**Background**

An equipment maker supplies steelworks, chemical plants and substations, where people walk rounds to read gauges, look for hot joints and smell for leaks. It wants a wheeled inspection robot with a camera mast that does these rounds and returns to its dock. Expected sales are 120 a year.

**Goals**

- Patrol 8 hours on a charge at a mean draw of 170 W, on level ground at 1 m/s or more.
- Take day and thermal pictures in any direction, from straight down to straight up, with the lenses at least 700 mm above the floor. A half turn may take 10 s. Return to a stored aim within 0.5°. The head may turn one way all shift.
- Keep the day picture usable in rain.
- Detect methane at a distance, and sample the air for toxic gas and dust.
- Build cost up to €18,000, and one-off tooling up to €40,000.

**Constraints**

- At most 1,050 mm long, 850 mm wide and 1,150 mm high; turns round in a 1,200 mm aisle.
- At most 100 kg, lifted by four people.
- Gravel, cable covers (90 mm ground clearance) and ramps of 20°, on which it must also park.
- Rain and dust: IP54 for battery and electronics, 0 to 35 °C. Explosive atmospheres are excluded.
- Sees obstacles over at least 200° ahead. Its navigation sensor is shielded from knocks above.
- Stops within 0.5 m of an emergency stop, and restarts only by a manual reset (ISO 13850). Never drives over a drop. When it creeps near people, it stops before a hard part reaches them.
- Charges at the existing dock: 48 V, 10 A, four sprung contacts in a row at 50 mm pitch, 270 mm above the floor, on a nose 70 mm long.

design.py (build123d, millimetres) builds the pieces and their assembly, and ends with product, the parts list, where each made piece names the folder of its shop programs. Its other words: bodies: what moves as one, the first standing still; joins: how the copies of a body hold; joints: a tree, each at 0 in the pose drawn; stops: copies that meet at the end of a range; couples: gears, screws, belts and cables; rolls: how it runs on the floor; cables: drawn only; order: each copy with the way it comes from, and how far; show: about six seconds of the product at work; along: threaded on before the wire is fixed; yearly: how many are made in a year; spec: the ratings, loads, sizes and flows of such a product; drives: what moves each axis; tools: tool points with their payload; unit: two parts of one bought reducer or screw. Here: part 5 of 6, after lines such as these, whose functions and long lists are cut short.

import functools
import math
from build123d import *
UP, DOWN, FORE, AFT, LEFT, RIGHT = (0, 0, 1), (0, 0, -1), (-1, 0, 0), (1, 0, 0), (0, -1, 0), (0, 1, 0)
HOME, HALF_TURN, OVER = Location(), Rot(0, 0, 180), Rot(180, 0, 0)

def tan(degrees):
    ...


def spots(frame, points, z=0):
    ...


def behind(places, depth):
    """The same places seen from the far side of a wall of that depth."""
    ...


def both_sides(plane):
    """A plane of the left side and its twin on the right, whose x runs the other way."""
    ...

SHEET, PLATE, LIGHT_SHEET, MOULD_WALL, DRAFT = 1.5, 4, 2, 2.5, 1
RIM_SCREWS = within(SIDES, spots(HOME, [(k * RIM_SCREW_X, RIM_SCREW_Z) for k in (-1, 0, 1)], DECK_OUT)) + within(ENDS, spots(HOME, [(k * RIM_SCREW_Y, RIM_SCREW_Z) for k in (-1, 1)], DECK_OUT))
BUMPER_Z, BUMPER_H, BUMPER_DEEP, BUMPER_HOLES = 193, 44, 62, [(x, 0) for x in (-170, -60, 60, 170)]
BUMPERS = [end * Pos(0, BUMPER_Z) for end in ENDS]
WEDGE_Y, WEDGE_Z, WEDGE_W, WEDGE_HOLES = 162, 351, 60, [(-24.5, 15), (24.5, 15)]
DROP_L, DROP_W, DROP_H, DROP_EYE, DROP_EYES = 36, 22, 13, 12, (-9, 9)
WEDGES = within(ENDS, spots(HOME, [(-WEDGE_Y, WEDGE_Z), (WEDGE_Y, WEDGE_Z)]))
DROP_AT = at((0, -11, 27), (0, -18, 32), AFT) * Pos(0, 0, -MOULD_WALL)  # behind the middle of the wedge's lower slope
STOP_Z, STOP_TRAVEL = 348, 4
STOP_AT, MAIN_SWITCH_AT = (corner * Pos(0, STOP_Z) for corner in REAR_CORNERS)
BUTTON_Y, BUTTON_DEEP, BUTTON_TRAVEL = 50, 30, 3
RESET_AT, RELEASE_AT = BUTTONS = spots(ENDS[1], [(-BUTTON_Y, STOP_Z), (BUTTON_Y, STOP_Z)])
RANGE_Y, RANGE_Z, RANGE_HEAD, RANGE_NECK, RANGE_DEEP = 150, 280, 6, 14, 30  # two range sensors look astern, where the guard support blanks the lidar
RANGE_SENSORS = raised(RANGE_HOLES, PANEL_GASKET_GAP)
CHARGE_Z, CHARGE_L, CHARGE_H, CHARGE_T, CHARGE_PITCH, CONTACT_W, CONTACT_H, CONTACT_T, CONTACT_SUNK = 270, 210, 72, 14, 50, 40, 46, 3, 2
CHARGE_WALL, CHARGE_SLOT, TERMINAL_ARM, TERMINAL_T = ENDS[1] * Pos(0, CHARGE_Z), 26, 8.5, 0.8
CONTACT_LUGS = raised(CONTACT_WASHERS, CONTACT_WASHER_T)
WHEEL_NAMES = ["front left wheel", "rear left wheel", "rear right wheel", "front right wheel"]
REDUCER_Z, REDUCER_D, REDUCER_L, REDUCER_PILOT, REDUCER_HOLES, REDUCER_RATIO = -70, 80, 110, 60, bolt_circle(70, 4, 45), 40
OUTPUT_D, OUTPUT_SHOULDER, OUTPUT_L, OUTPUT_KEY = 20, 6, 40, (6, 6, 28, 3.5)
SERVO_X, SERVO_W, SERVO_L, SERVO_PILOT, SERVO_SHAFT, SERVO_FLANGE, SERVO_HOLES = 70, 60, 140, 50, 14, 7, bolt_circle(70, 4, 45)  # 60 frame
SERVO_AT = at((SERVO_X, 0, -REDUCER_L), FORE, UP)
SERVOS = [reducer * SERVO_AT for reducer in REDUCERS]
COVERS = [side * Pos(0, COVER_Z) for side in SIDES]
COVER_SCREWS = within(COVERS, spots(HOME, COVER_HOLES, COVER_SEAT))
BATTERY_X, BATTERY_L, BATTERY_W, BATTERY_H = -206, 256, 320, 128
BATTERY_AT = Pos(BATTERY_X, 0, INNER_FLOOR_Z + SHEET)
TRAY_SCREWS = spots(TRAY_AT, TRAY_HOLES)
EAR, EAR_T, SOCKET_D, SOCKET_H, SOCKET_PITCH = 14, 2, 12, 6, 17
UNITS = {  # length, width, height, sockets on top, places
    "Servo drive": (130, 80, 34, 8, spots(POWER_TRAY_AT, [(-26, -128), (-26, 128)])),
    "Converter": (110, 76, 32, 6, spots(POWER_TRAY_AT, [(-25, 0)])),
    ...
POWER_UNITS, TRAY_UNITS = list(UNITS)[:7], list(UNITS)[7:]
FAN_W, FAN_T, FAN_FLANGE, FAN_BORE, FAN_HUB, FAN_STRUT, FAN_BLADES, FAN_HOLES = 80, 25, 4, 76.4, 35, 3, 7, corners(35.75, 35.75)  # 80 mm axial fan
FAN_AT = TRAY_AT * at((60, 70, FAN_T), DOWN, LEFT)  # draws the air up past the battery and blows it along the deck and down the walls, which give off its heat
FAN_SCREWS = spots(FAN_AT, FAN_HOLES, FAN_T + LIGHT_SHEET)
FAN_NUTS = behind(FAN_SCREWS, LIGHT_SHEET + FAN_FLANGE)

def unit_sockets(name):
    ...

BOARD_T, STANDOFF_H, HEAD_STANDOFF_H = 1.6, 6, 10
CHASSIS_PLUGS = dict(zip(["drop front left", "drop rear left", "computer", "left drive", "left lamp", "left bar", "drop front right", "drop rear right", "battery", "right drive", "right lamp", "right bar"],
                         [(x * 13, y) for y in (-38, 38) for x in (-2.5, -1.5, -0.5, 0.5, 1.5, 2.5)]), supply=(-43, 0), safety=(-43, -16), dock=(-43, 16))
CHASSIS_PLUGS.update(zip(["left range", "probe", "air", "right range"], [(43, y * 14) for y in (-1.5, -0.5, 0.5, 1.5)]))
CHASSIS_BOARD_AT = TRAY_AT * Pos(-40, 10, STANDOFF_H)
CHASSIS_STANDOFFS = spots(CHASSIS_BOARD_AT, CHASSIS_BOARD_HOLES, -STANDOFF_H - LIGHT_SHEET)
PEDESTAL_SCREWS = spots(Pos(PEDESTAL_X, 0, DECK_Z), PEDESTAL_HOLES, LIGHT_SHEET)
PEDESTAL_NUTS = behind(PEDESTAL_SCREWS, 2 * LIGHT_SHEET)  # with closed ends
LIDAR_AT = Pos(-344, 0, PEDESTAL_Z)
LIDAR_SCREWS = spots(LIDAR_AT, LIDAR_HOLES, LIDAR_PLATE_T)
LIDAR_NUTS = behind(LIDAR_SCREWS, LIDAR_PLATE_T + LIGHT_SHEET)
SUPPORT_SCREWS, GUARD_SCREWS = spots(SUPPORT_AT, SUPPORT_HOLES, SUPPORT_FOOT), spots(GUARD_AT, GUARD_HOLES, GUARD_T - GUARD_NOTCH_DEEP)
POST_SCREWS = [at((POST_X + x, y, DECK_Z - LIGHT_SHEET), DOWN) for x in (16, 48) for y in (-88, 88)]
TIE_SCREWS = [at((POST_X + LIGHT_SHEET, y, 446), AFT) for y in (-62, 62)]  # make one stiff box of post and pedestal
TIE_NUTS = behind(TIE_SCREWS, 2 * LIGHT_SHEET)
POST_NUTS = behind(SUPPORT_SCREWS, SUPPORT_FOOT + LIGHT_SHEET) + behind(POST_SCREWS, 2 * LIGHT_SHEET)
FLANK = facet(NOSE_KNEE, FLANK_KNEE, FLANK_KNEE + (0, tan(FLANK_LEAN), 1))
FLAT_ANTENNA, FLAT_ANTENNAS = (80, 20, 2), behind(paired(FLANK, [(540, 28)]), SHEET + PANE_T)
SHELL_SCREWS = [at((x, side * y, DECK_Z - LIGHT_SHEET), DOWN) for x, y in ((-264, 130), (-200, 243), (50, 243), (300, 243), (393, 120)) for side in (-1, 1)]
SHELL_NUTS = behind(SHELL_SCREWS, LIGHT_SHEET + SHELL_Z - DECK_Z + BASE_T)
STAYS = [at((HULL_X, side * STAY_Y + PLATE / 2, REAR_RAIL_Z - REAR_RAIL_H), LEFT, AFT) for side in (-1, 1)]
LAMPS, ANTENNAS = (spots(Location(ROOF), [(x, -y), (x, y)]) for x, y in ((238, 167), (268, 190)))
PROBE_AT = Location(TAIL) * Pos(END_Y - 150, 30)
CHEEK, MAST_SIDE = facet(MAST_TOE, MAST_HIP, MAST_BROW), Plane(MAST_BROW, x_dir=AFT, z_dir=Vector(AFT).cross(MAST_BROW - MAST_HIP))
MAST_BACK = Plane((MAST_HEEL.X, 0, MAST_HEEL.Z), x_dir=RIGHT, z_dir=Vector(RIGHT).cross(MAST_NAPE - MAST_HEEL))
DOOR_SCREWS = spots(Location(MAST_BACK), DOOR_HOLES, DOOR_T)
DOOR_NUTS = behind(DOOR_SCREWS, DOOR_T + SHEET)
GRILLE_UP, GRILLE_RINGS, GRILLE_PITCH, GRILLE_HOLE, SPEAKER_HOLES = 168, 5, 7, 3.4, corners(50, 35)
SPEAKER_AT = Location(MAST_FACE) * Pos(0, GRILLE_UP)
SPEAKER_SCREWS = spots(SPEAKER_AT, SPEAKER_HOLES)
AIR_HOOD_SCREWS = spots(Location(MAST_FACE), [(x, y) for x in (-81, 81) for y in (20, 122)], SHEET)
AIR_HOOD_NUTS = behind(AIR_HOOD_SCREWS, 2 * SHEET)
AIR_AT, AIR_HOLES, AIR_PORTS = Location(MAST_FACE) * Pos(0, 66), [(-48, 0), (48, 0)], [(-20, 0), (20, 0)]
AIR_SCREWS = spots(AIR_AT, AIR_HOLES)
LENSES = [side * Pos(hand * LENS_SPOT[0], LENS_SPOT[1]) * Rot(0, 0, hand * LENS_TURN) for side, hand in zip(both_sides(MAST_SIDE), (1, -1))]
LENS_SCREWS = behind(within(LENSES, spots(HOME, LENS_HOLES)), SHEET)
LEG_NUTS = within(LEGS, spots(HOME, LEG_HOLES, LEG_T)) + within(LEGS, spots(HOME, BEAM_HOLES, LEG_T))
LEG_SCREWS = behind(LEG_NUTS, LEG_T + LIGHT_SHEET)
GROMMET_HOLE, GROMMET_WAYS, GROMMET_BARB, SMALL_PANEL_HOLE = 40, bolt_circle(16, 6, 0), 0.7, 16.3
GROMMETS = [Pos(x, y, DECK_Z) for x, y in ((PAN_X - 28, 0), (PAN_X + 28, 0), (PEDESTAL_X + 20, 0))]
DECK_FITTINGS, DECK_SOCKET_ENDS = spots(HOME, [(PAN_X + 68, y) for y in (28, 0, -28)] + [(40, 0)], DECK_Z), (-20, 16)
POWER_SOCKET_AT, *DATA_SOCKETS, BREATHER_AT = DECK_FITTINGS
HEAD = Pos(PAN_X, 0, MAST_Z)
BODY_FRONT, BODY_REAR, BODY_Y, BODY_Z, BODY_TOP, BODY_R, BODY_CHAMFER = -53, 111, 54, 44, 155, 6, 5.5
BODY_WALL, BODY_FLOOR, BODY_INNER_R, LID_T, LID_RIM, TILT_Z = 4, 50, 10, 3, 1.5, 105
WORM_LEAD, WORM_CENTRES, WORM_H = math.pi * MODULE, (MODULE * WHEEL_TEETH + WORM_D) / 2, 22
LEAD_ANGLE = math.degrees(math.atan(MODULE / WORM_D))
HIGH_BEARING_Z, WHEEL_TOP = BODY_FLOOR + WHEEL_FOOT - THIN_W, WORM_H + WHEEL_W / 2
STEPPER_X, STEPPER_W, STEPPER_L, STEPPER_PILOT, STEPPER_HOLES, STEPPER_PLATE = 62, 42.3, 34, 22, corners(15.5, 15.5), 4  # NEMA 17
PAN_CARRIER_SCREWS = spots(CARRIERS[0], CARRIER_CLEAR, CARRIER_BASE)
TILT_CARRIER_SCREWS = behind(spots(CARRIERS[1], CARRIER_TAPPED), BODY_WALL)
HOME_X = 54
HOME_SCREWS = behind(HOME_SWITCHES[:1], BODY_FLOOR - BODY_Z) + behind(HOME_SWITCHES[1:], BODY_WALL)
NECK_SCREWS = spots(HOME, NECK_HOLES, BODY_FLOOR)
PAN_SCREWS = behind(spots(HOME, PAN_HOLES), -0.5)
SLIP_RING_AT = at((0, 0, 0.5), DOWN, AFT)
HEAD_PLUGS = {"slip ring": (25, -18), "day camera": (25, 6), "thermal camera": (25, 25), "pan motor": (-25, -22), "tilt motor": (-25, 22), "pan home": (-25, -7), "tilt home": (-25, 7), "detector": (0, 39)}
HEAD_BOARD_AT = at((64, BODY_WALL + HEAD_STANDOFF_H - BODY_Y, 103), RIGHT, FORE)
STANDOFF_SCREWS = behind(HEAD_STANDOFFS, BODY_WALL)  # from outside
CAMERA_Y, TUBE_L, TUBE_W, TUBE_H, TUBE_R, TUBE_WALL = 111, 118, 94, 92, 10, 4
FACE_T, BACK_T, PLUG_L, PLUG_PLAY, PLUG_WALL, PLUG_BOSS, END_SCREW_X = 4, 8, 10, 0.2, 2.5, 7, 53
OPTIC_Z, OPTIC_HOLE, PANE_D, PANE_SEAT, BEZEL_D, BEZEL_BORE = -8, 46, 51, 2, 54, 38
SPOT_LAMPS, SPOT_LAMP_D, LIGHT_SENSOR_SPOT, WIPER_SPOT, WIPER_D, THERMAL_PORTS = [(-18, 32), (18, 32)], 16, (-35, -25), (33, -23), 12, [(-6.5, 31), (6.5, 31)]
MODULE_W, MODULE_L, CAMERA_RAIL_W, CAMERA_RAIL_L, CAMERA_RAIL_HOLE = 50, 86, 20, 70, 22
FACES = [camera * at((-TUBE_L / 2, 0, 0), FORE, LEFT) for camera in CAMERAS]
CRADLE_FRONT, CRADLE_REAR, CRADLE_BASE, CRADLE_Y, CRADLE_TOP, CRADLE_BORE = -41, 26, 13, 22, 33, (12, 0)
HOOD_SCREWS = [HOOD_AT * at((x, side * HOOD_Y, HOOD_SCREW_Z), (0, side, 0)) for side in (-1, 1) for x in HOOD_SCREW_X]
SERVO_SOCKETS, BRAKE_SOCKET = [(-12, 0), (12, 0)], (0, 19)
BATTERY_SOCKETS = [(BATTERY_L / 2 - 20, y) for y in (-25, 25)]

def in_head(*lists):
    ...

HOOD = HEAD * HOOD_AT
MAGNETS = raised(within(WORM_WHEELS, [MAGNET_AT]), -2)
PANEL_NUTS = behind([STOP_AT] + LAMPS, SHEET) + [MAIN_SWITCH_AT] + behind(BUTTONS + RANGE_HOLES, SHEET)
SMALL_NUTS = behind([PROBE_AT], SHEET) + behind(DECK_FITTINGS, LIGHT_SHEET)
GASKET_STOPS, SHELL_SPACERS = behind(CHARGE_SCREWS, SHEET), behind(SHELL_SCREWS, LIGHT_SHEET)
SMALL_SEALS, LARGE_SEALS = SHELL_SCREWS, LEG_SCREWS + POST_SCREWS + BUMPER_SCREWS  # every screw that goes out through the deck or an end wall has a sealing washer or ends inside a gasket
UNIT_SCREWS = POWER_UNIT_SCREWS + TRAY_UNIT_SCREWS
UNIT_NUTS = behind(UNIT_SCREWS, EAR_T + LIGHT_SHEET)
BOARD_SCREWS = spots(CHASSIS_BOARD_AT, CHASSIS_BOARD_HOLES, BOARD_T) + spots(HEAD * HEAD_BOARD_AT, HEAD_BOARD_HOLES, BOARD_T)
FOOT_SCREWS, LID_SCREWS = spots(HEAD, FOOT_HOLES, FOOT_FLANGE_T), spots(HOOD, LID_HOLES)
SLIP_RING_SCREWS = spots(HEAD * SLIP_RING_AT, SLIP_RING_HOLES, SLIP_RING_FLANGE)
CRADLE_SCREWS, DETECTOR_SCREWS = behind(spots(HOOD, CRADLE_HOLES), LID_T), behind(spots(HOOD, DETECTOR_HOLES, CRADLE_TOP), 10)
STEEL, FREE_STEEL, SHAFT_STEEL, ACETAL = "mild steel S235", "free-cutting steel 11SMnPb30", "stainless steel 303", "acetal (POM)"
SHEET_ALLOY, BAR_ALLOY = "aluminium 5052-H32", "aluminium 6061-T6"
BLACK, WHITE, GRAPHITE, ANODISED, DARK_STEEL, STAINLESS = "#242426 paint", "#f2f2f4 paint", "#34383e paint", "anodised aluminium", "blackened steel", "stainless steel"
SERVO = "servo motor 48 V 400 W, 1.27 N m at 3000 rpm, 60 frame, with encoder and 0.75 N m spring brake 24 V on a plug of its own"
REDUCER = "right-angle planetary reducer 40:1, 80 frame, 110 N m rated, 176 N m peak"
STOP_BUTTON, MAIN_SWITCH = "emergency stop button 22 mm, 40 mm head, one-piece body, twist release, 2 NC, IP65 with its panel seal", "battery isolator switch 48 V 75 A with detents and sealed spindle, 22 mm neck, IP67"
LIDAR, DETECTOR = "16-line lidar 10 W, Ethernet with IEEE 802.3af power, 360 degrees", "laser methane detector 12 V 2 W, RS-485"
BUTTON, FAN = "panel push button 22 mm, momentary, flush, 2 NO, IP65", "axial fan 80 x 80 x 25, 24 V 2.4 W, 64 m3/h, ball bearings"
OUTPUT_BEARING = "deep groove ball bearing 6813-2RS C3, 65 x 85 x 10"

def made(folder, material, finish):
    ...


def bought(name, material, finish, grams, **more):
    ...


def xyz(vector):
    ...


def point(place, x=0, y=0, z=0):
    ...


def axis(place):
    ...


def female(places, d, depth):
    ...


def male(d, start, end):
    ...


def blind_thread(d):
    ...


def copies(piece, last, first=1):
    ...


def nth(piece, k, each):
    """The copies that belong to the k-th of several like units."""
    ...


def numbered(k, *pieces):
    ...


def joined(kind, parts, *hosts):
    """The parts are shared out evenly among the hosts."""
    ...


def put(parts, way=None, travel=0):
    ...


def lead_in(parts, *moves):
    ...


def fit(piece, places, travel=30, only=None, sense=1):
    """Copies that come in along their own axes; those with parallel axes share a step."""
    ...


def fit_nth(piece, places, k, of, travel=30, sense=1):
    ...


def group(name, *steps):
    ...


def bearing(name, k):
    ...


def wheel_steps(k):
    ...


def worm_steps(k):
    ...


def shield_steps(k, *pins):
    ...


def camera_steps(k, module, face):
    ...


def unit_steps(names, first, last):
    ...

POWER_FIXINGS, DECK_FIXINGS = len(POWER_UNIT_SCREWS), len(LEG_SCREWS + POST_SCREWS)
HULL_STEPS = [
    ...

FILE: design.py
    group("electronics", put("Electronics tray-1"), *fit("Tray standoff", CHASSIS_STANDOFFS, sense=-1), *unit_steps(TRAY_UNITS, POWER_FIXINGS + 1, len(UNIT_SCREWS)),
          put(["Fan-1", "Fan rotor-1"], UP, 70), *(lead_in(f"Fan nut-{k}", (0, 0, 1), (math.copysign(10, place.position.X - FAN_AT.position.X), 0, 0), (0, 0, 70)) for k, place in enumerate(FAN_NUTS, 1)),
          *fit("Fan screw with thread lock", FAN_SCREWS), put("Chassis board-1", UP, 70), *fit_nth("Board screw", BOARD_SCREWS, 1, 2, 70)),
    put("@electronics", UP, 150), *fit("Tray screw", TRAY_SCREWS, 130), *fit("Cover seal", COVERS, 130), *fit("Side cover", COVERS, 130), *fit("Cover screw with sealing patch", COVER_SCREWS, 130),
    *(step for k in range(1, 5) for step in wheel_steps(k))]
DECK_STEPS = [
    group("shell base", put("Shell base-1"), *fit("Shell nut", SHELL_NUTS)), group("mast", put("Mast cover-1"), put("Left mast side-1", LEFT, 60), put("Right mast side-1", RIGHT, 60), *fit("Door nut", DOOR_NUTS, 20), *fit("Air hood nut", AIR_HOOD_NUTS, 40)),
    group("shell", put("Shell-1"), put("@shell base", DOWN, 30), put(copies("Rail stay", len(STAYS)), AFT, 20), put("Rear rail-1", AFT, 240), put("@mast", UP, 30),
          *(step for piece, plane in (("Flank pane", FLANK), ("Flank filter", FLANK), ("Cheek filter", CHEEK)) for step in fit(piece, both_sides(plane), 10, sense=-1)),
          *fit("Flat antenna", FLAT_ANTENNAS, 10), *fit("Light bar", LENSES, 10), *fit("Light lens", LENSES, 20), *fit("Lens screw", LENS_SCREWS, 70),
          *fit("Dome lamp", LAMPS, 16), *fit("Panel nut", PANEL_NUTS, 30, copies("Panel nut", 3, 2)), *fit("Antenna", ANTENNAS), *fit("Antenna nut", behind(ANTENNAS, SHEET), 15),
          put("Climate probe-1", axis(PROBE_AT), 30), put("Small panel nut-1", axis(PROBE_AT * OVER), 20),
          *(lead_in(part, (45, 0, 0), (0, 0, -350)) for part in ("Speaker-1", "Air module-1")), *fit("Speaker screw", SPEAKER_SCREWS), *fit("Air module screw", AIR_SCREWS),
          put("Air hood-1", axis(SPEAKER_AT), 30), *fit("Air hood screw", AIR_HOOD_SCREWS)),
    group("mast frame", put("Mast top plate-1"), put(copies("Mast leg", 2), DOWN, 20), put("Mast beam-1", AFT, 20), put("Mast beam-2", FORE, 20), *fit("Leg nut", LEG_NUTS, 10), put("Foot pin-1", UP, 20)),
    group("guard", put("Guard post-1"), *fit("Post nut", POST_NUTS, 10), put("Guard support-1", UP, 20), *fit("Support screw", SUPPORT_SCREWS, 90)),
    group("lidar mount", put("Lidar pedestal-1"), *fit("Lidar nut", LIDAR_NUTS, 60), *fit("Tie nut", TIE_NUTS, 20),
          put(["Lidar base-1", "Lidar window-1", "Lidar cap-1"], UP, 20), *fit("Lidar screw", LIDAR_SCREWS, 120), put("@guard", AFT, 130), *fit("Tie screw with thread lock", TIE_SCREWS, 70)),
    group("deck", put("Deck-1"), *fit("Pedestal nut", PEDESTAL_NUTS), put("Deck seal-1", DOWN, 40), put(copies("Grommet", len(GROMMETS)), UP, 20), put(["Head power socket-1", *copies("Head data socket", 2), "Breather-1"], UP, 30),
          put(copies("Small panel nut", len(SMALL_NUTS), 2), DOWN, 30), *fit("Small sealing washer", SMALL_SEALS), *fit("Large sealing washer", LARGE_SEALS[:DECK_FIXINGS]),
          put("@lidar mount", UP, 20), *fit("Pedestal screw", PEDESTAL_SCREWS), *fit("Post screw with thread lock", POST_SCREWS, 40), put("Guard plate-1", UP, 20), *fit("Guard screw", GUARD_SCREWS),
          put("@mast frame", UP, 20), *fit("Leg screw with thread lock", LEG_SCREWS, 40), *fit("Shell spacer", SHELL_SPACERS, 10), put("@shell", UP, 360), *fit("Shell screw", SHELL_SCREWS, 40)),
    *fit("Deck shim", RIM_SCREWS, 10), put("@deck", UP, 50), *fit("Deck screw", RIM_SCREWS)]
HEAD_STEPS = [
    worm_steps(1), worm_steps(2),
    group("neck", put("Neck-1"), put(bearing("Head bearing", 2), DOWN, 60), put("Pan sleeve-1", DOWN, 50), put(bearing("Head bearing", 1), DOWN, 20), put("Neck circlip-1", DOWN, 20)),
    group("foot", put("Head foot-1"), put("Pan seal-1", UP, 20), put("Pan shaft-1", DOWN, 90), *fit("Pan shaft screw with thread lock", in_head(PAN_SCREWS))),
    *(group(f"worm wheel {k}", put(f"Worm wheel-{k}"), *fit_nth("Home magnet", MAGNETS, k, 2, 10)) for k in (1, 2)),
    group("tilt shaft", put("Tilt shaft-1"), put("Head key-2", AFT, 20), put("Shaft circlip-2", LEFT, 120), put("Shaft circlip-3", LEFT, 60), put("@worm wheel 2", RIGHT, 70), put("Stop pin-1", RIGHT, 20)),
    group("head board", put("Head board-1"), put(copies("Head standoff", 4), LEFT, 20), *fit_nth("Board screw", BOARD_SCREWS, 2, 2)),
    group("lid plate", put("Head lid-1"), put("Lid grommet-1", UP, 10)),
    group("lid", put("Cradle-1"), put(["Gas detector-1", "Detector window-1"], UP, 20), *fit("Detector screw", DETECTOR_SCREWS, 50), put("@lid plate", DOWN, 20), *fit("Cradle screw", CRADLE_SCREWS)),
    group("hood", put("Hood roof-1"), put("Hood side-1", LEFT, 20), put("Hood side-2", RIGHT, 20)),
    group("day face", put("Day face-1"), put(["Day window-1", "Light sensor-1", *copies("Spot lamp", 2)], FORE, 20), put("Wiper motor-1", AFT, 20), put("Wiper arm-1", FORE, 20)),
    group("thermal face", put("Thermal face-1"), put("Thermal window-1", FORE, 20), put("Window bezel-1", FORE, 20)),
    group("head", put("Head body-1"), put("@neck", DOWN, 30), *fit("Neck screw with thread lock", in_head(NECK_SCREWS), 120), put("@foot", DOWN, 90),
          lead_in("Head key-1", (10, 0, 0), (0, 0, 100)), put("@worm wheel 1", UP, 110), put("Shaft circlip-1", UP, 90),
          lead_in("@worm drive 1", (-10 * tan(LEAD_ANGLE), 0, 10), (0, 0, 110)), *fit("Pan carrier screw with thread lock", in_head(PAN_CARRIER_SCREWS), 120),
          put("Home switch-1", UP, 120), *fit_nth("Home switch screw", in_head(HOME_SCREWS), 1, 2, 15), put("@tilt shaft", RIGHT, 150), *shield_steps(1), *shield_steps(2, put(copies("Stop pin", 3, 2), LEFT, 20)),
          lead_in("Home switch-2", (0, 0, 70)), *fit_nth("Home switch screw", in_head(HOME_SCREWS), 2, 2),
          lead_in("@head board", (0, 2, 0), (0, 0, 110)), *fit("Standoff screw with thread lock", in_head(STANDOFF_SCREWS)),
          put("@worm drive 2", UP, 60), *fit("Tilt carrier screw with thread lock", in_head(TILT_CARRIER_SCREWS)), put(copies("Head key", 4, 3), AFT, 60),
          put(["Slip ring-1", "Slip ring rotor-1"], DOWN, 30), *fit("Slip ring screw", SLIP_RING_SCREWS, 40),
          *camera_steps(1, "Day camera-1", "@day face"), *camera_steps(2, "Thermal camera-1", "@thermal face"),
          put("Lid seal-1", UP, 20), put("@lid", UP, 30), *fit("Lid screw", LID_SCREWS, 100), put("@hood", UP, 100), *fit("Hood screw", in_head(HOOD_SCREWS))),
    put("@head", UP, 50), *fit("Foot screw with thread lock", FOOT_SCREWS, 20), put("Mast door-1", axis(Location(MAST_BACK)), 30), *fit("Door screw", DOOR_SCREWS)]

SIDE_NAMES = {1: "left", 2: "right"}
BODIES = {
    "hull": ["Tub-1"],
    **{name: [*numbered(k, "Axle", "Bearing sleeve", "Sprocket collar", "Axle key", "Sprocket", "Axle washer", "Axle screw with thread lock", "Rim", "Tyre", "Tyre valve", "Wheel pin", "Hub cap"), *nth("Axle bearing inner ring", k, 2), *nth("Wheel screw with thread lock", k, 3)]
       for k, name in enumerate(WHEEL_NAMES, 1)},
    **{f"{side} sprocket": numbered(k, "Reducer output", "Output key", "Double sprocket", "Output journal", "Output bearing inner ring", "Output screw with thread lock") for k, side in SIDE_NAMES.items()},
    **{f"{side} rotor": numbered(k, "Servo rotor", "Reducer input") for k, side in SIDE_NAMES.items()},
    "pan": [*numbered(1, "Head body", "Neck", "Neck circlip", "Head lid", "Lid seal", "Lid grommet", "Head board", "Slip ring rotor", "Cradle", "Gas detector", "Detector window", "Hood roof"), *copies("Board screw", 8, 5), *copies("Stop pin", 3, 2), *copies("Neck screw with thread lock", 3),
            *(copy for piece in ("Worm carrier", "Worm cap", "Worm shim", "Stepper motor", "Home switch", "Home switch screw", "Tilt shield", "Tilt seal", "Hood side", "Pan carrier screw with thread lock", "Tilt carrier screw with thread lock", "Cradle screw", "Detector screw") for copy in copies(piece, 2)),
            *(copy for piece in ("Head bearing outer ring", "Worm bearing outer ring", "Worm cap screw", "Head standoff", "Standoff screw with thread lock", "Lid screw", "Hood screw") for copy in copies(piece, 4)), *copies("Stepper screw with thread lock", 8), *copies("Shield screw with thread lock", 8)],
    **{f"{name} worm": [*numbered(k, "Worm", "Coupling", "Stepper shaft"), *nth("Worm bearing inner ring", k, 2)] for k, name in ((1, "pan"), (2, "tilt"))},
    "tilt": [*numbered(1, "Tilt shaft", "Day face", "Thermal face", "Day camera", "Thermal camera", "Day window", "Thermal window", "Window bezel", "Light sensor", "Wiper motor", "Stop pin"), "Worm wheel-2", "Home magnet-2",
             *copies("Head key", 4, 2), *copies("Shaft circlip", 3, 2), *copies("Head bearing inner ring", 4, 3), *copies("Hub screw with thread lock", 8),
             *(copy for piece in ("Tilt hub", "Camera tube", "Camera back", "Camera rail", "Sunshade", "Spot lamp", "Hub set screw with thread lock") for copy in copies(piece, 2)),
             *(copy for piece in ("Camera seal", "Shade spacer", "Shade screw", "Tube screw", "Module screw") for copy in copies(piece, 4))],
    "wiper": ["Wiper arm-1"], "stop button": ["Stop button head-1"], "main switch": ["Main switch key-1"], "reset button": ["Reset button cap-1"], "release button": ["Release button cap-1"], "fan": ["Fan rotor-1"]}

WALLS, MAST_SIDES = ["Left wall-1", "Right wall-1"], ["Left mast side-1", "Right mast side-1"]
JOINS = [
    *joined("weld", WALLS + copies("End lip", 2) + copies("Floor rail", 4) + copies("Battery stop", 2) + copies("Wall rib", 4), "Tub-1"), *joined("weld", copies("Tray ledge", 4), *2 * WALLS),
    *(join for piece, count in (("Side lip", 2), ("Drive plate", 2), ("Wall rib", 4)) for join in joined("weld", copies(piece, count), *WALLS)),
    *joined("weld", 2 * copies("End lip", 2), *copies("Side lip", 2)),  # these welds also fill the corners against the walls
    *joined("weld", copies("Wall rib", 4), *copies("Drive plate", 2)), *joined("weld", copies("Reducer bracket", 2), *copies("Slide plate", 2)),
    *joined("weld", numbered(1, "Shell base", "Mast cover", "Rear rail") + MAST_SIDES + copies("Rail stay", 2), "Shell-1"), *joined("weld", copies("Rail stay", 2), "Rear rail-1"), *joined("weld", MAST_SIDES, "Mast cover-1"),
    *joined("weld", copies("Mast leg", 2), "Mast top plate-1"), *joined("weld", 2 * copies("Mast beam", 2), *copies("Mast leg", 2)), *joined("weld", copies("Hood side", 2), "Hood roof-1"),
    *joined("press", copies("Lip nut", 6), *copies("Side lip", 2)), *joined("press", copies("Lip nut", 10, 7), *copies("End lip", 2)), *joined("press", copies("Fender nut", 12), *WALLS),
    *joined("press", copies("Handle nut", 8), *WALLS, *WALLS[::-1]), *joined("press", copies("Housing nut", 16), *copies("Drive plate", 2)), *joined("press", copies("Rail nut", 8), *copies("Floor rail", 4)),
    *joined("press", copies("Ledge nut", 4), *copies("Tray ledge", 4)), *joined("press", copies("Unit nut", POWER_FIXINGS), "Power tray-1"),
    *joined("press", copies("Unit nut", len(UNIT_NUTS), POWER_FIXINGS + 1) + copies("Tray standoff", 4), "Electronics tray-1"), *joined("press", copies("Lidar nut", 4) + copies("Tie nut", 2), "Lidar pedestal-1"),
    *joined("press", copies("Pedestal nut", len(PEDESTAL_NUTS)), "Deck-1"), *joined("press", copies("Post nut", len(POST_NUTS)), "Guard post-1"), *joined("press", copies("Shell nut", len(SHELL_NUTS)), "Shell base-1"), *joined("press", copies("Door nut", 4), *MAST_SIDES), *joined("press", copies("Air hood nut", 4), "Mast cover-1"),
    *joined("press", copies("Leg nut", 8), *copies("Mast leg", 2), *copies("Mast beam", 2)), ["Foot pin-1", "Mast top plate-1", "press"], *joined("press", copies("Stop pin", 3), "Worm wheel-2", "Tilt shield-2", "Tilt shield-2"),
    *joined("press", copies("Wheel pin", 4), *copies("Axle", 4)), *joined("press", copies("Output bearing inner ring", 2), *copies("Output journal", 2)),
    *joined("press", copies("Output bearing outer ring", 2), *copies("Slide plate", 2)), *joined("snap", copies("Tyre valve", 4), *copies("Rim", 4)),
    *joined("press", copies("Axle bearing outer ring", 8), *copies("Axle housing", 4)), *joined("press", copies("Axle seal", 4), *copies("Axle housing", 4)), *joined("snap", copies("Axle circlip", 4), *copies("Axle housing", 4)),
    *joined("press", copies("Tyre", 4), *copies("Rim", 4)),  # the empty tyre is levered over the flange by way of the well, and air through the valve sets its beads
    *joined("press", copies("Head bearing outer ring", 4), "Neck-1", "Neck-1", *copies("Tilt shield", 2)),
    *joined("press", copies("Tilt seal", 2), *copies("Tilt shield", 2)), ["Pan seal-1", "Head foot-1", "press"], ["Neck circlip-1", "Neck-1", "snap"], *joined("snap", copies("Shaft circlip", 3), "Pan shaft-1", "Tilt shaft-1", "Tilt shaft-1"),
    *joined("clamp", copies("Coupling", 2), *copies("Worm", 2)), *joined("clamp", copies("Coupling", 2), *copies("Stepper shaft", 2)),
    *joined("snap", copies("Wall grommet", len(BUMPERS + WEDGES)), "Tub-1"), *joined("snap", copies("Grommet", len(GROMMETS)), "Deck-1"), ["Lid grommet-1", "Head lid-1", "snap"],
    *joined("glue", copies("Deck shim", 6), *copies("Side lip", 2)), *joined("glue", copies("Deck shim", 10, 7), *copies("End lip", 2)),

    ["Deck seal-1", "Deck-1", "glue"], *joined("glue", copies("Battery pad", 4), *copies("Battery strap", 2)), *joined("glue", copies("Cover seal", 2), *WALLS),
    *joined("glue", copies("Flank filter", 2) + copies("Flank pane", 2), "Shell-1"), *joined("glue", copies("Cheek filter", 2), "Mast cover-1"), *joined("glue", copies("Light bar", 2), *MAST_SIDES),
    *joined("glue", copies("Drop sensor", 4), *copies("Wedge hood", 4)), *joined("glue", copies("Home magnet", 2), *copies("Worm wheel", 2)),
    *joined("glue", ["Day window-1", "Light sensor-1", *copies("Spot lamp", 2)], "Day face-1"), *joined("glue", ["Thermal window-1", "Window bezel-1"], "Thermal face-1"),
    *joined("glue", copies("Flat antenna", 2), *copies("Flank pane", 2))]

BEND = 3.3  # in cable diameters
POWER, SIGNAL, DATA = "orange rubber", "grey rubber", "blue rubber"


def laid(d, body, corners_passed):
    """Points and directions along straight runs that are joined by bends."""
    points = [Vector(p) for p in corners_passed]
    ways = [(b - a).normalized() for a, b in zip(points, points[1:])]
    marks = [(points[0], ways[0])]
    for corner, before, after in zip(points[1:], ways, ways[1:]):
        back = BEND * d * tan(before.get_angle(after) / 2)
        marks += [(corner - before * back, before), (corner + after * back, after)]
    return [[body, xyz(p), xyz(way)] for p, way in marks + [(points[-1], ways[-1])]]


def cable(d, finish, *corners_passed, body="hull"):
    return {"d": d, "finish": finish, "through": laid(d, body, corners_passed)}


def socket(name, k, copy=0):
    return point(UNITS[name][4][copy], *unit_sockets(name)[k], UNITS[name][2] + SOCKET_H)


def plug(name, across_by=0):
    return point(CHASSIS_BOARD_AT, CHASSIS_PLUGS[name][0], CHASSIS_PLUGS[name][1] + across_by, BOARD_T)


def down_to(end, z):
    return [(*end[:2], z), end]


def up_from(start, z):
    return [start, (*start[:2], z)]


def out_of(place, start, length, x=0, y=0):
    """A straight run along the place's z."""
    return [point(place, x, y, start), point(place, x, y, start + length)]


def through_deck(grommet, k, high, low):
    x, y, _ = point(GROMMETS[grommet], *GROMMET_WAYS[k])
    return [(x, y, high), (x, y, low)]


def head_lead(name, length):
    return out_of(HEAD * HEAD_BOARD_AT, BOARD_T, length, *HEAD_PLUGS[name])


def on_head(*points):
    return [point(HEAD, *p) for p in points]


def camera_cable(name, side, z):
    """From the head board in a loose loop toward the rear, then to the tilt shaft's window and along its bore. The loop is not tied, and is 60 mm longer than the stops ask."""
    window, lead = -8 - 5 * side, head_lead(name, 10)
    loop = [(HEAD.position.X + 78, *lead[1][1:]), *on_head((78, -4, z), (44, -4, z))]
    turning = laid(3, "tilt", on_head((13, window, TILT_Z), (0, window, TILT_Z), (0, side * (CAMERA_Y - MODULE_W / 2), TILT_Z)))
    return {"d": 3, "finish": SIGNAL, "through": laid(3, "pan", lead + loop) + turning}


def drive_cables(k, side):
    supply, motor, encoder, bus, stop, brake_in, brake_out, speed = (socket("Servo drive", n, k) for n in ((3, 1, 2, 0, 7, 5, 6, 4), (0, 2, 1, 3, 4, 6, 5, 7))[k])
    outer, inner, brake = (point(SERVOS[k], x, y, -SERVO_L - SOCKET_H) for x, y in SERVO_SOCKETS[::-1] + [BRAKE_SOCKET])
    return [cable(8, POWER, *up_from(socket("Contactor", 3 - k), 228 + 8 * k), *down_to(supply, 228 + 8 * k)),
            cable(7, POWER, outer, (262, *outer[1:]), (262, motor[1], 214), *down_to(motor, 214)),
            cable(5, SIGNAL, inner, (250, *inner[1:]), (250, encoder[1], 205), *down_to(encoder, 205)),
            cable(4, POWER, brake, (243, *brake[1:]), (243, brake[1], 218), (brake_out[0], brake[1], 218), *down_to(brake_out, 218)),
            cable(4, POWER, *up_from(socket("Safety relay", 8 + k), 211), *down_to(brake_in, 211)),
            cable(4, SIGNAL, *up_from(socket("Safety relay", 14 + k), 198), *down_to(speed, 198)),
            cable(4, SIGNAL, *up_from(socket("Safety relay", 6 + k), 198), *down_to(stop, 198)),
            cable(4, SIGNAL, *up_from(plug(f"{SIDE_NAMES[k + 1]} drive"), 362), (-60, side * 70, 362), *down_to(bus, 362))]


def head_cables(finish, beside, deck_socket, end, z):
    """From the slip ring to a plug on the deck, which is reached through the mast door, and on from there inside the hull."""
    low, high = (point(deck_socket, z=level) for level in DECK_SOCKET_ENDS)
    return [cable(5, finish, *out_of(HEAD * SLIP_RING_AT, 28, 60, 0, beside), *down_to(high, 560)), cable(5, finish, *up_from(low, z), *down_to(end, z))]


def side_cables(k, side):
    name, (front, rear) = SIDE_NAMES[k + 1], (WEDGES[1 - k], WEDGES[2 + k])
    from_lug = lambda n: out_of(CONTACT_LUGS[n], 12, 30, 0, TERMINAL_ARM)
    from_sensor = lambda hood: [point(hood * DROP_AT, z=-DROP_H), point(hood, z=8), point(hood, z=-30)]
    return [cable(3, SIGNAL, *from_sensor(front), (-350, side * 60, WEDGE_Z), *down_to(plug(f"drop front {name}"), WEDGE_Z)),
            cable(3, SIGNAL, *from_sensor(rear), (320, side * 90, 372), (-100, side * 84, 372), *down_to(plug(f"drop rear {name}"), 372)),
            cable(4, SIGNAL, *out_of(RANGE_SENSORS[k], -RANGE_DEEP, -30), (300, side * 110, 342), (-90, side * 30, 342), *down_to(plug(f"{name} range"), 342)),
            cable(4, SIGNAL, *out_of(LAMPS[k], -14, -45), (190, side * 80, 494), *through_deck(0, 5 - 4 * k, 494, 386), *down_to(plug(f"{name} lamp"), 386)),
            cable(3, "black rubber", *out_of(ANTENNAS[k], -10, -70), (176, side * 80, 476), *through_deck(0, 4 - 2 * k, 476, 393), *down_to(socket("Router", 2 + k), 393)),
            cable(3, "black rubber", *out_of(FLAT_ANTENNAS[k], FLAT_ANTENNA[2], 20), (204, side * 80, 468), *through_deck(1, 4 - 2 * k, 468, 383), *down_to(socket("Router", 4 + k), 383)),
            cable(4, SIGNAL, *out_of(BUTTONS[k], -BUTTON_DEEP, -30), (346, side * 9 - 63, 212), *down_to(socket("Safety relay", 2 + k), 212)),
            cable(3, SIGNAL, *out_of(LENSES[k], 0, -20), (262, side * 60, 630), *through_deck(1, 5 - 4 * k, 560, 378), *down_to(plug(f"{name} bar"), 378)),
            cable(4, POWER, *from_lug(3 * k), *down_to(list(Vector(socket("Charge diode", 1)) + (0, side * 2.5, 0)), CHARGE_Z - TERMINAL_ARM)),
            cable(2, SIGNAL, *from_lug(1 + k), (330, side * 10, 330), *down_to(plug("dock", side), 330))]


# Rails
#   48 V, 24 A and 60 A for two seconds: battery > 30 A fuse > main switch > contactor on 2 x 4 mm2; to each servo drive (limited to 30 A) on 2 x 2.5 mm2.
#      The precharge module bridges the contactor for half a second before it closes, and so keeps the inrush under 2 A.
#   48 V, 10 A: outer charging plates > diode, which keeps them dead off the dock > 15 A fuse > battery; the inner plates tell the chassis board that the dock is there.
#   24 V, 10 A: main switch > 7.5 A fuse > converter > computer, Ethernet switch (and by it router and lidar), fan, chassis board, safety relay.
#   24 V, 2 x 0.5 A: safety relay > each servo drive's logic and encoder, which stay alive with the contactor open.
#   24 V, 2 x 2 A: safety relay > deck socket > slip ring > head board; one core is always live, for cameras and logic, and one is switched, for the steppers.
#   5 V and 3.3 V on the chassis board; 12 V, 5 V and 3.3 V on the head board.
# Loads and inputs
#   Servo motors and encoders: servo drives, a cable each. Brakes (0.3 A): safety relay > the drive's brake contact > coil, two cables each; without current they close. Fan (0.1 A): converter.
#   Each servo drive has two more cables to the safety relay: one for safe torque off, quick stop, inhibits, logic supply and its ready contact, and one that repeats its encoder.
#   Computer, chassis board and both servo drives share one CAN bus. Day camera, thermal camera, computer, lidar and router each have a port of the Ethernet switch.
#   Drop sensors, range sensors, dome lamps, light bars, air module, climate probe, battery data, state and enable line of the safety relay: chassis board. Inertial unit and speaker: computer. Wi-Fi and 4G antennas: router.
#   Pan and tilt steppers (1.2 A), home switches, gas detector, both cameras: head board. Wiper (0.2 N m), spot lamps, light sensor: day camera. The head comes to each stored aim from the same side, so the worms' backlash drops out.
# Board plugs (JST): on each board, a series and pin count has one pin-out only
#   Chassis board: supply VH 2, dock XH 2, lamps and bars PH 2, CAN XH 3, drop sensors PH 3, RS-485 PH 4 (the battery's without the supply way), safety relay PH 6.
#   Head board: home switches PH 3, steppers PH 4, gas detector XH 4, thermal camera PH 6, day camera PH 8, slip ring PH 12.
# Stopping: stop button, both safety edges, reset button, release button, the contactor's mirror contact, both drives' ready contacts and encoders, and the enable line are the safety relay's inputs.
#   Drive fault: a drive's brake contact is closed only while the drive is enabled and free of faults. One that trips drops its own brake at once, and its ready contact makes the relay drop the other.
#   Parking: the computer stops and disables the drives over CAN, which drops the brakes; it needs no reset to go on. If it is silent for 0.1 s, the chassis board opens the enable line, and the relay ramps down and drops the brakes.
#   Stop button: the steppers' supply goes at once and the drives ramp down at 0.2 g, in 0.56 s and 0.31 m from full speed. At standstill, or after 0.75 s, safe torque off, contactor and brakes drop.
#      Only the reset button starts them again, and not if the contactor has stuck.
#   Safety edge: the same ramp, and both drives are barred toward that edge while it is pressed, so that the robot can back away.
#      The relay watches both encoders: if a side is not slowing after 0.1 s, still turns after 0.75 s or starts toward that edge again, all drops as above.
#   Release button: with the drives off, it opens the brakes while it is held, by a core that passes round the drives' brake contacts, and the robot can be pushed.
#      It works from the tenth of the charge that driving leaves in the battery, or from a charger on the plates.
# Speeds
#   Forward 1.1 m/s; 0.5 m/s where the inertial unit finds more than 10 degrees; 0.1 m/s wherever the lidar sees something within 1.5 m that isn't on the map.
#   In reverse always 0.1 m/s, and the relay drops all if the mean of both sides passes that. The range sensors stop the robot 0.3 m short of anything astern but the dock, and square it to the dock.
#   The edges are the last guard: from 0.1 m/s the robot stands 13 mm after the first touch, and they lie 24 mm or more ahead of anything rigid.
# Steps: the drop sensors report distance, and their beams meet the floor 0.84 m ahead of the axle. A 50 mm step lengthens a beam by 100 mm at once, the crest of a 20 degree ramp by 2.1 mm for each mm driven, up to 2.5 m.
#   The computer stops the robot at such a jump, or if an echo stays out, within 0.42 m.
CABLES = [
    cable(10, POWER, *up_from(point(BATTERY_AT, *BATTERY_SOCKETS[1], BATTERY_H + SOCKET_H), 288), (228, BATTERY_SOCKETS[1][1], 288), *down_to(socket("Fuse block", 2), 288)),
    cable(10, POWER, *out_of(MAIN_SWITCH_AT, -40, -70), *down_to(socket("Fuse block", 1), STOP_Z)),
    cable(10, POWER, *up_from(socket("Fuse block", 3), 262), *down_to(socket("Contactor", 1), 262)),
    cable(6, POWER, *up_from(socket("Fuse block", 4), 212), *down_to(socket("Converter", 3), 212)),
    cable(7, POWER, *up_from(socket("Charge diode", 0), 230), *down_to(socket("Fuse block", 0), 230)),
    cable(5, POWER, *up_from(socket("Converter", 0), 320), (-70, -25, 320), (-70, -80, 378), *down_to(socket("Computer", 5), 378)),
    cable(5, POWER, *up_from(socket("Converter", 2), 320), (-70, 9, 320), (-90, 90, 350), *down_to(socket("Ethernet switch", 0), 350)),
    cable(5, POWER, *up_from(socket("Converter", 5), 340), *down_to(plug("supply"), 340)),
    cable(5, POWER, *up_from(socket("Converter", 4), 206), *down_to(socket("Safety relay", 11), 206)),
    cable(3, POWER, point(FAN_AT, 0, -FAN_W / 2, 2), point(FAN_AT, 0, -FAN_W, 2), (-56, -8, FAN_AT.position.Z - 2), *down_to(socket("Converter", 1), FAN_AT.position.Z - 2)),
    *head_cables(POWER, -6, POWER_SOCKET_AT, socket("Safety relay", 10), 230),
    *head_cables(DATA, 0, DATA_SOCKETS[0], socket("Ethernet switch", 1), 364), *head_cables(DATA, 6, DATA_SOCKETS[1], socket("Ethernet switch", 5), 370),
    cable(4, SIGNAL, *out_of(STOP_AT, -36, -30), (330, -100, STOP_Z), (330, -100, 204), *down_to(socket("Safety relay", 0), 204)),
    cable(4, SIGNAL, *out_of(BUMPERS[1], 0, -40), (366, -56, 204), *down_to(socket("Safety relay", 1), 204)),
    cable(4, SIGNAL, *out_of(BUMPERS[0], 0, -36), (-370, 0, 250), (20, 0, 250), (80, -30, 228), *down_to(socket("Safety relay", 12), 228)),
    cable(4, SIGNAL, *up_from(socket("Safety relay", 5), 218), *down_to(socket("Contactor", 0), 218)),
    cable(4, SIGNAL, *up_from(socket("Safety relay", 4), 228), *down_to(socket("Precharge module", 1), 228)),
    cable(4, POWER, *up_from(socket("Precharge module", 0), 220), *down_to(socket("Contactor", 4), 220)),
    cable(4, SIGNAL, *up_from(socket("Safety relay", 13), 216), (70, 0, 216), (70, 0, 334), *down_to(plug("safety"), 334)),
    cable(4, SIGNAL, *up_from(point(BATTERY_AT, *BATTERY_SOCKETS[0], BATTERY_H + SOCKET_H), 326), *down_to(plug("battery"), 326)),
    cable(4, SIGNAL, *up_from(plug("computer"), 372), *down_to(socket("Computer", 4), 372)),
    cable(3, SIGNAL, *up_from(socket("Inertial unit", 0), 368), *down_to(socket("Computer", 3), 368)),
    cable(5, DATA, *up_from(socket("Computer", 2), 396), *down_to(socket("Ethernet switch", 2), 396)),
    cable(5, DATA, *up_from(socket("Router", 1), 350), *down_to(socket("Ethernet switch", 4), 350)),
    cable(6, DATA, *out_of(LIDAR_AT, -8, -12), *through_deck(2, 3, 425, 380), *down_to(socket("Ethernet switch", 3), 380)),
    cable(4, SIGNAL, *out_of(SPEAKER_AT, -27, -31), *through_deck(0, 0, 640, 390), *down_to(socket("Computer", 1), 390)),
    cable(4, SIGNAL, *out_of(AIR_AT, -SHEET - 36, -42), *through_deck(0, 3, 540, 356), *down_to(plug("air"), 356)),
    cable(4, SIGNAL, *out_of(PROBE_AT, -12, -40), (300, -20, 460), *through_deck(1, 0, 460, 346), *down_to(plug("probe"), 346)),
    *drive_cables(0, -1), *drive_cables(1, 1), *side_cables(0, -1), *side_cables(1, 1),
    cable(3.5, SIGNAL, *on_head((0, 0, 9.5), (0, 0, 87)), *head_lead("slip ring", 18)[::-1], body="pan"),
    *(cable(3, SIGNAL, *head_lead(f"{name} motor", 14), *on_head((89, -10, z), (89, WORM_CENTRES - STEPPER_W / 2, z)), body="pan") for name, z in (("pan", BODY_FLOOR + WORM_H), ("tilt", TILT_Z + WORM_CENTRES))),
    cable(2, SIGNAL, *head_lead("pan home", 10), *on_head((HOME_X, -16, 70), (HOME_X, -4, 70)), body="pan"),
    cable(2, SIGNAL, *head_lead("tilt home", 26), *on_head((HOME_X, 4, TILT_Z), (HOME_X, BODY_Y - BODY_WALL - WHEEL_TOP - 4, TILT_Z)), body="pan"),
    cable(3, SIGNAL, *head_lead("detector", 16), *on_head((*CRADLE_BORE, 142)), point(HOOD, *CRADLE_BORE, CRADLE_TOP), body="pan"),
    camera_cable("day camera", -1, 96), camera_cable("thermal camera", 1, 120),
    *(cable(1.5, SIGNAL, *out_of(FACES[0], FACE_T - depth, -length, x, y), point(FACES[0], *near, FACE_T - depth - length), body="tilt")
      for (x, y), depth, length, near in [*((spot, 8, 24, (spot[0], OPTIC_Z + MODULE_W / 2)) for spot in SPOT_LAMPS), (LIGHT_SENSOR_SPOT, 8, 24, (-MODULE_W / 2, LIGHT_SENSOR_SPOT[1])), (WIPER_SPOT, 36, 12, (MODULE_W / 2, WIPER_SPOT[1]))])]

product = {
    "name": "Wheeled inspection robot with camera mast",
    "yearly": 120,
    "pieces": {
        # hull
        "Tub": made("tub", STEEL, BLACK),
        "Left wall": made("left_wall", STEEL, BLACK),
        "Right wall": made("right_wall", STEEL, BLACK),
        "Side lip": made("side_lip", STEEL, BLACK),
        "End lip": made("end_lip", STEEL, BLACK),
        "Drive plate": made("drive_plate", STEEL, BLACK),
        "Reducer bracket": made("reducer_bracket", STEEL, "zinc steel"),
        "Wall rib": made("wall_rib", STEEL, BLACK),
        "Slide plate": made("slide_plate", STEEL, "zinc steel"),
        "Floor rail": made("floor_rail", STEEL, BLACK),
        "Battery stop": made("battery_stop", STEEL, BLACK),
        "Tray ledge": made("tray_ledge", STEEL, BLACK),
        "Fender": made("fender", SHEET_ALLOY, BLACK),
        "Mirrored fender": made("mirrored_fender", SHEET_ALLOY, BLACK),
        "Cover seal": made("cover_seal", "foam", "black foam"),
        "Side cover": made("side_cover", "ASA", "#f2f2f4 plastic"),
        "Wedge hood": made("wedge_hood", "ASA", "#242426 plastic"),
        "Charging gasket": made("charging_gasket", "foam", "black foam"),
        "Gasket stop": bought("aluminium spacer 8 x 4.3 x 2", "aluminium", "aluminium", 0.2),
        "Contact lug": bought("ring terminal M4, bent 90 degrees, for 2.5 mm2", "copper", "steel", 2),
        "Contact sleeve": bought("brass spacer 7 x 4.3 x 12, tinned", "brass", "steel", 2.4),
        "Contact washer": bought("large brass washer ISO 7093 M4, 4.3 x 12 x 1, tinned", "brass", "steel", 0.8),
        "Charging block": made("charging_block", ACETAL, "black plastic"),
        "Charging plate": made("charging_plate", "copper", "nickel"),
        "Safety edge": bought("safety contact edge 62 x 44 x 414 on aluminium rail, 8.2 kOhm, 2 channels", "rubber", "black rubber", 520, threads=female(behind(spots(HOME, BUMPER_HOLES), 0), 5, 10)),
        "Handle": bought("bridge handle, 94 mm centres, for M5", "PA6-GF30", "black plastic", 28),
        "Drop sensor": bought("laser time-of-flight distance sensor 5 V 70 mA, 0.1 to 4 m, 0.5 degree beam, 100 Hz, analogue output 0.3 to 3 V, IP65", "PC", "black plastic", 12),
        "Range sensor": bought("ultrasonic range sensor 24 V 0.5 W, 0.15 to 2.5 m, beam 110 x 50 degrees, RS-485, 22 mm neck, IP67", "PA6", "black plastic", 26, threads=male(22, 0, -RANGE_NECK)),
        "Stop button": bought(STOP_BUTTON, "PA6", "yellow plastic", 32, threads=male(22, -0.5, -13)),
        "Stop button head": bought(STOP_BUTTON, "PA6", "red plastic", 14),
        "Main switch": bought(MAIN_SWITCH, "PA6", "black plastic", 90, threads=male(22, 10, -SHEET)),
        "Main switch key": bought(MAIN_SWITCH, "PA6", "black plastic", 8),
        "Reset button": bought(BUTTON, "stainless steel 304", "steel", 29, threads=male(22, -0.5, -13)),
        "Reset button cap": bought(BUTTON, "PC", "blue plastic", 5),
        "Release button": bought(BUTTON, "stainless steel 304", "steel", 29, threads=male(22, -0.5, -13)),
        "Release button cap": bought(BUTTON, "PC", "black plastic", 5),
        "Panel gasket": bought("flat panel gasket 22 x 32 x 1.5, EPDM", "rubber EPDM", "black rubber", 0.8),
        "Panel nut": bought("panel nut M22 x 1.5", "PA6", "black plastic", 2, threads=female([Pos(0, 0, 5)], 22, 5)),
        "Lip nut": {"bought": "CLINCH M4"},
        "Fender nut": {"bought": "CLINCH M4"},
        "Handle nut": bought("blind self-clinching nut M5 with closed end, for a 6.4 hole", "steel", "zinc steel", 2.3, threads=blind_thread(5)),
        "Housing nut": {"bought": "CLINCH M6"},
        "Rail nut": {"bought": "CLINCH M5"},
        "Ledge nut": {"bought": "CLINCH M5"},
        "Wedge sealing washer": bought("sealing washer 3.7 x 9 x 1.5, stainless steel with a bonded EPDM lip that grips the screw", "stainless steel 304", "steel", 0.4),
        "Edge screw": {"bought": "ISO7380 M5x12"},
        "Wedge screw": {"bought": "TAPPING 3.5x16"},
        "Handle screw": {"bought": "ISO4762 M5x12"},
        "Fender screw with thread lock": {"bought": "ISO7380 M4x8"},
        "Block screw": {"bought": "ISO7380 M4x12"},
        "Contact screw": {"bought": "ISO10642 M4x25", "finish": STAINLESS},
        "Contact nut": {"bought": "ISO4032 M4"},
        "Cover screw with sealing patch": {"bought": "ISO7380 M4x8", "finish": STAINLESS},
        # axles and wheels
        "Axle housing": made("axle_housing", BAR_ALLOY, BLACK),
        "Axle": made("axle", "stainless steel 420", "steel"),
        "Bearing sleeve": made("bearing_sleeve", FREE_STEEL, "steel"),
        "Sprocket collar": made("sprocket_collar", FREE_STEEL, "steel"),
        "Rim": made("rim", "aluminium A356", "polished aluminium"),
        "Hub cap": made("hub_cap", SHEET_ALLOY, "black anodised aluminium"),
        "Tyre": bought("tubeless pneumatic tyre 90/65-8, smooth, run at 2 bar", "rubber", "black rubber", 1600),
        "Tyre valve": bought("snap-in tyre valve TR412 with cap, for an 11.5 mm hole", "rubber", "black rubber", 7),
        "Wheel pin": {"bought": "ISO2338 8x16"},
        "Axle bearing inner ring": {"bought": "BEARING 6205"},
        "Axle bearing outer ring": {"bought": "BEARING 6205"},
        "Axle circlip": bought("bore circlip DIN 472 52 x 2, groove 55 x 2.15", "spring steel", DARK_STEEL, 8.8),
        "Axle seal": bought("rotary shaft seal 35 x 52 x 7, type AS, nbr", "rubber", "black rubber", 17.9),
        "Axle key": bought("parallel key DIN6885 A 8 x 7 x 20, steel C45", "steel C45", "steel", 8),
        "Sprocket": bought("sprocket 08B-1, 15 teeth, bore 25, keyway 8", "steel C45", "steel", 303),
        "Axle washer": bought("shaft end washer 8.4 x 32 x 5, hardened", "steel", "zinc steel", 29),
        "Axle screw with thread lock": {"bought": "ISO7380 M8x20"},
        "Housing screw with thread lock": {"bought": "ISO4762 M6x20"},
        "Wheel screw with thread lock": {"bought": "ISO7380 M8x20", "finish": STAINLESS},
        # drives
        "Reducer case": bought(REDUCER, "aluminium", "aluminium", 2700, threads=female(spots(HOME, REDUCER_HOLES), 6, 12) + female(behind(spots(SERVO_AT, SERVO_HOLES), 0), 5, 12)),
        "Reducer output": bought(REDUCER, "steel", "steel", 480, threads=female([Pos(0, 0, OUTPUT_L)], 6, 18)),
        "Reducer input": bought(REDUCER, "steel", "steel", 120),
        "Servo motor": bought(SERVO, "aluminium", "dark grey paint", 1600),
        "Servo rotor": bought(SERVO, "steel", "steel", 160),
        "Output key": bought("parallel key DIN6885 A 6 x 6 x 28, steel C45", "steel C45", "steel", 7.5),
        "Double sprocket": bought("double sprocket for two 08B-1 chains, 15 teeth, bore 20, keyway 6", "steel C45", "steel", 490),
        "Output bearing inner ring": bought(OUTPUT_BEARING, "steel", "steel", 40),
        "Output bearing outer ring": bought(OUTPUT_BEARING, "steel", "steel", 90),
        "Chain": bought("roller chain 08B-1, simplex, 50 pitches, with connecting link", "steel", "grey steel", 445),
        "Output journal": made("output_journal", BAR_ALLOY, "aluminium"),
        "Output screw with thread lock": {"bought": "ISO4762 M6x30"},
        "Servo screw with thread lock": {"bought": "ISO4762 M5x16"},
        "Reducer screw with thread lock": {"bought": "ISO4762 M6x14"},
        "Slide washer": {"bought": "ISO7089 M8"},
        "Slide screw with thread lock": {"bought": "ISO4762 M8x16"},
        # battery and electrics
        "Power tray": made("power_tray", SHEET_ALLOY, "aluminium"),
        "Electronics tray": made("electronics_tray", SHEET_ALLOY, "aluminium"),
        "Battery strap": made("battery_strap", STEEL, BLACK),
        "Battery pad": made("battery_pad", "foam", "black foam"),
        "Chassis board": made("chassis_board", "FR4", "green plastic"),
        "Battery": bought("lithium-ion battery 48 V 40 Ah, 60 A, with protection board and thermistor", "ABS", "blue plastic", 14000),
        "Servo drive": bought("servo drive 48 V DC, 15 A rated, 45 A peak, CAN, 24 V logic supply, encoder input and repeat output, two-channel safe torque off, quick-stop and direction-inhibit inputs, ready contact and 1 A brake contact", "aluminium", "dark grey paint", 420),
        "Converter": bought("DC-DC converter 48 V to 24 V 10 A, five fused outputs", "aluminium", "aluminium", 430),
        "Contactor": bought("DC contactor 48 V 100 A with mirror contact, 24 V coil with suppressor", "PA6", "black plastic", 280),
        "Fuse block": bought("fuse block 58 V with 30 A main, 15 A charging and 7.5 A converter fuses, and a minus bar", "PA6", "black plastic", 130),
        "Charge diode": bought("ideal diode module 60 V 15 A", "aluminium", "aluminium", 60),
        "Safety relay": bought("configurable two-channel safety relay 24 V for stop button and contact edges, with speed, direction and standstill monitor for two encoders, ready and enable inputs, monitored reset, contactor feedback and delayed 2 A outputs", "PA6", "yellow plastic", 340),
        "Precharge module": bought("precharge module 48 V: 24 V relay and 33 Ohm 25 W resistor", "aluminium", "aluminium", 60),
        "Computer": bought("fanless computer 24 V 45 W with six serial ports, CAN and audio amplifier", "aluminium", "dark grey paint", 1300),
        "Router": bought("Wi-Fi and 4G router 6 W with IEEE 802.3af power", "aluminium", "grey paint", 260),
        "Ethernet switch": bought("eight-port Ethernet switch 24 V 4 W with IEEE 802.3af power, given only to a device that asks for it", "aluminium", "grey paint", 280),
        "Inertial unit": bought("inertial measurement unit 5 V 0.1 A, UART", "aluminium", "aluminium", 45),
        "Fan": bought(FAN, "PA6-GF30", "black plastic", 44),
        "Fan rotor": bought(FAN, "PA6-GF30", "black plastic", 30),
        "Fan screw with thread lock": {"bought": "ISO7380 M4x10"},
        "Fan nut": {"bought": "ISO4032 M4"},
        "Unit nut": {"bought": "CLINCH M4"},
        "Tray standoff": {"bought": "STANDOFF M3x8"},
        "Unit screw with thread lock": {"bought": "ISO7380 M4x8"},
        "Strap screw with thread lock": {"bought": "ISO7380 M5x10"},
        "Power tray screw": {"bought": "ISO7380 M5x10"},
        "Tray screw": {"bought": "ISO7380 M5x10"},
        "Board screw": {"bought": "ISO7380 M3x6"},
        # deck and lidar
        "Deck": made("deck", SHEET_ALLOY, BLACK),
        "Deck seal": made("deck_seal", "foam", "black foam"),
        "Lidar pedestal": made("lidar_pedestal", SHEET_ALLOY, BLACK),
        "Guard post": made("guard_post", SHEET_ALLOY, BLACK),
        "Guard support": made("guard_support", BAR_ALLOY, ANODISED),
        "Guard plate": made("guard_plate", BAR_ALLOY, ANODISED),
        "Lidar base": bought(LIDAR, "aluminium", "polished aluminium", 420),
        "Lidar window": bought(LIDAR, "PC", "black plastic", 390),
        "Lidar cap": bought(LIDAR, "aluminium", ANODISED, 90),
        "Wall grommet": bought("slit push-in membrane grommet for a 10 mm hole and a 3 to 4 mm cable, EPDM, IP65", "rubber", "black rubber", 0.7),
        "Lid grommet": bought("slit push-in membrane grommet for a 12 mm hole and a 3 to 4 mm cable, EPDM, IP65", "rubber", "black rubber", 1),
        "Grommet": bought("slit push-in membrane grommet for a 40 mm hole and six 3 to 6 mm cables, EPDM, IP65", "rubber", "black rubber", 10),
        "Head power socket": bought("sealed M12 bulkhead connector, A-coded, 4 A, IP67", "brass", "nickel", 30, threads=male(16, 0, -10)),
        "Head data socket": bought("sealed M12 bulkhead connector, D-coded, 100 Mbit Ethernet, IP67", "brass", "nickel", 30, threads=male(16, 0, -10)),
        "Breather": bought("membrane pressure vent M16 with seal, IP67", "PA6", "black plastic", 4, threads=male(16, 0, -10)),
        "Pedestal nut": bought("blind self-clinching nut M3 with closed end, for a 4.2 hole", "stainless steel 304", "steel", 1.1, threads=blind_thread(3)),
        "Lidar nut": {"bought": "CLINCH M4"},
        "Post nut": {"bought": "CLINCH M5"},
        "Tie nut": {"bought": "CLINCH M5"},
        "Small sealing washer": bought("sealing washer 4.3 x 10 x 1.5, stainless steel with a bonded EPDM lip that grips the screw", "stainless steel 304", "steel", 0.5),
        "Large sealing washer": bought("sealing washer 5.3 x 12 x 1.5, stainless steel with a bonded EPDM lip that grips the screw", "stainless steel 304", "steel", 0.7),
        "Deck shim": bought("self-adhesive shim washer 4.5 x 14 x 1.4, from a set in steps of 0.2", "aluminium", "aluminium", 0.5),
        "Deck screw": {"bought": "ISO7380 M4x10"},
        "Pedestal screw": {"bought": "ISO7380 M3x8", "finish": STAINLESS},
        "Lidar screw": {"bought": "ISO4762 M4x10"},
        "Post screw with thread lock": {"bought": "ISO7380 M5x10"},
        "Tie screw with thread lock": {"bought": "ISO7380 M5x10"},
        "Support screw": {"bought": "ISO7380 M5x12", "finish": STAINLESS},
        "Guard screw": {"bought": "ISO4762 M6x25", "finish": STAINLESS},
        # shell and mast
        "Shell": made("shell", SHEET_ALLOY, WHITE),
        "Shell base": made("shell_base", SHEET_ALLOY, WHITE),
        "Shell spacer": bought("aluminium spacer 12 x 4.3 x 2", "aluminium", "aluminium", 0.5),
        "Rear rail": made("rear_rail", SHEET_ALLOY, WHITE),
        "Rail stay": made("rail_stay", SHEET_ALLOY, WHITE),
        "Flank filter": made("flank_filter", "foam", "black foam"),
        "Flank pane": made("flank_pane", "PC", "black plastic"),
        "Cheek filter": made("cheek_filter", "foam", "black foam"),
        "Mast cover": made("mast_cover", SHEET_ALLOY, WHITE),
        "Left mast side": made("left_mast_side", SHEET_ALLOY, WHITE),
        "Right mast side": made("right_mast_side", SHEET_ALLOY, WHITE),
        "Mast door": made("mast_door", SHEET_ALLOY, BLACK),
        "Air hood": made("air_hood", SHEET_ALLOY, WHITE),
        "Light lens": made("light_lens", "PC", "white plastic"),
        "Mast leg": made("mast_leg", SHEET_ALLOY, "aluminium"),
        "Mast beam": made("mast_beam", SHEET_ALLOY, "aluminium"),
        "Mast top plate": made("mast_top_plate", SHEET_ALLOY, "aluminium"),
        "Foot pin": {"bought": "ISO2338 5x16"},
        "Dome lamp": bought("green LED dome lamp 24 V 1.2 W, 22 mm mounting, IP65", "PC", "#35d07a plastic", 45, threads=male(22, 0, -14)),
        "Antenna": bought("rod antenna 2.4 and 5 GHz with bulkhead stud", "ABS", "light grey plastic", 16, threads=male(6, 0, -10)),
        "Flat antenna": bought("self-adhesive 4G antenna 80 x 20 x 2 with lead, IP67", "ABS", "black plastic", 5),
        "Antenna nut": bought("thin nut M6 for bulkhead stud", "brass", "nickel", 1.4, threads=female([Pos(0, 0, 3.2)], 6, 3.2)),
        "Climate probe": bought("temperature and humidity probe 24 V 0.2 W, RS-485", "ABS", "white plastic", 28, threads=male(16, 0, -12)),
        "Small panel nut": bought("panel nut M16 x 1.5", "PA6", "black plastic", 1.3, threads=female([Pos(0, 0, 5)], 16, 5)),
        "Speaker": bought("weatherproof intercom speaker 8 Ohm 10 W with microphone", "ABS", "black plastic", 210, threads=female(spots(HOME, SPEAKER_HOLES, -SHEET), 3, 4)),
        "Air module": bought("gas and dust sensor module 24 V 2 W, RS-485 (CO, H2S, CH4, PM2.5, PM10)", "ABS", "grey plastic", 190, threads=female(spots(HOME, AIR_HOLES, -SHEET), 3, 8.5)),
        "Light bar": bought("white LED bar 24 V 2 W, self-adhesive, IP67", "silicone", "white plastic", 9),
        "Shell nut": {"bought": "CLINCH M4"},
        "Door nut": {"bought": "CLINCH M4"},
        "Air hood nut": {"bought": "CLINCH M3"},
        "Leg nut": {"bought": "CLINCH M5"},
        "Shell screw": {"bought": "ISO7380 M4x12"},
        "Door screw": {"bought": "ISO7380 M4x8"},
        "Air hood screw": {"bought": "ISO7380 M3x6", "finish": STAINLESS},
        "Speaker screw": {"bought": "ISO7380 M3x6", "finish": STAINLESS},
        "Air module screw": {"bought": "ISO7380 M3x8", "finish": STAINLESS},
        "Lens screw": {"bought": "TAPPING 3.5x13"},
        "Leg screw with thread lock": {"bought": "ISO7380 M5x10"},
        # pan and tilt
        "Head foot": made("head_foot", BAR_ALLOY, WHITE),
        "Pan shaft": made("pan_shaft", SHAFT_STEEL, "steel"),
        "Pan sleeve": made("pan_sleeve", FREE_STEEL, "steel"),
        "Neck": made("neck", BAR_ALLOY, ANODISED),
        "Head body": made("head_body", BAR_ALLOY, WHITE),
        "Head lid": made("head_lid", SHEET_ALLOY, WHITE),
        "Lid seal": made("lid_seal", "foam", "black foam"),
        "Worm carrier": made("worm_carrier", BAR_ALLOY, "aluminium"),
        "Worm cap": made("worm_cap", SHEET_ALLOY, "aluminium"),
        "Worm": made("worm", "alloy steel 42CrMo4", "steel"),
        "Worm wheel": made("worm_wheel", "phosphor bronze", "bronze"),
        "Tilt shaft": made("tilt_shaft", SHAFT_STEEL, "steel"),
        "Tilt shield": made("tilt_shield", BAR_ALLOY, ANODISED),
        "Head board": made("head_board", "FR4", "green plastic"),
        "Head bearing inner ring": {"bought": "BEARING 6804"},
        "Head bearing outer ring": {"bought": "BEARING 6804"},
        "Worm bearing inner ring": {"bought": "BEARING 686"},
        "Worm bearing outer ring": {"bought": "BEARING 686"},
        "Worm shim": bought("bearing shim ring 10 x 12.9 x 0.5, from a set of 0.3 to 0.9 in steps of 0.02", "steel", "steel", 0.2),
        "Neck circlip": bought("bore circlip DIN 472 32 x 1.2, groove 33.7 x 1.3", "spring steel", DARK_STEEL, 2.2),
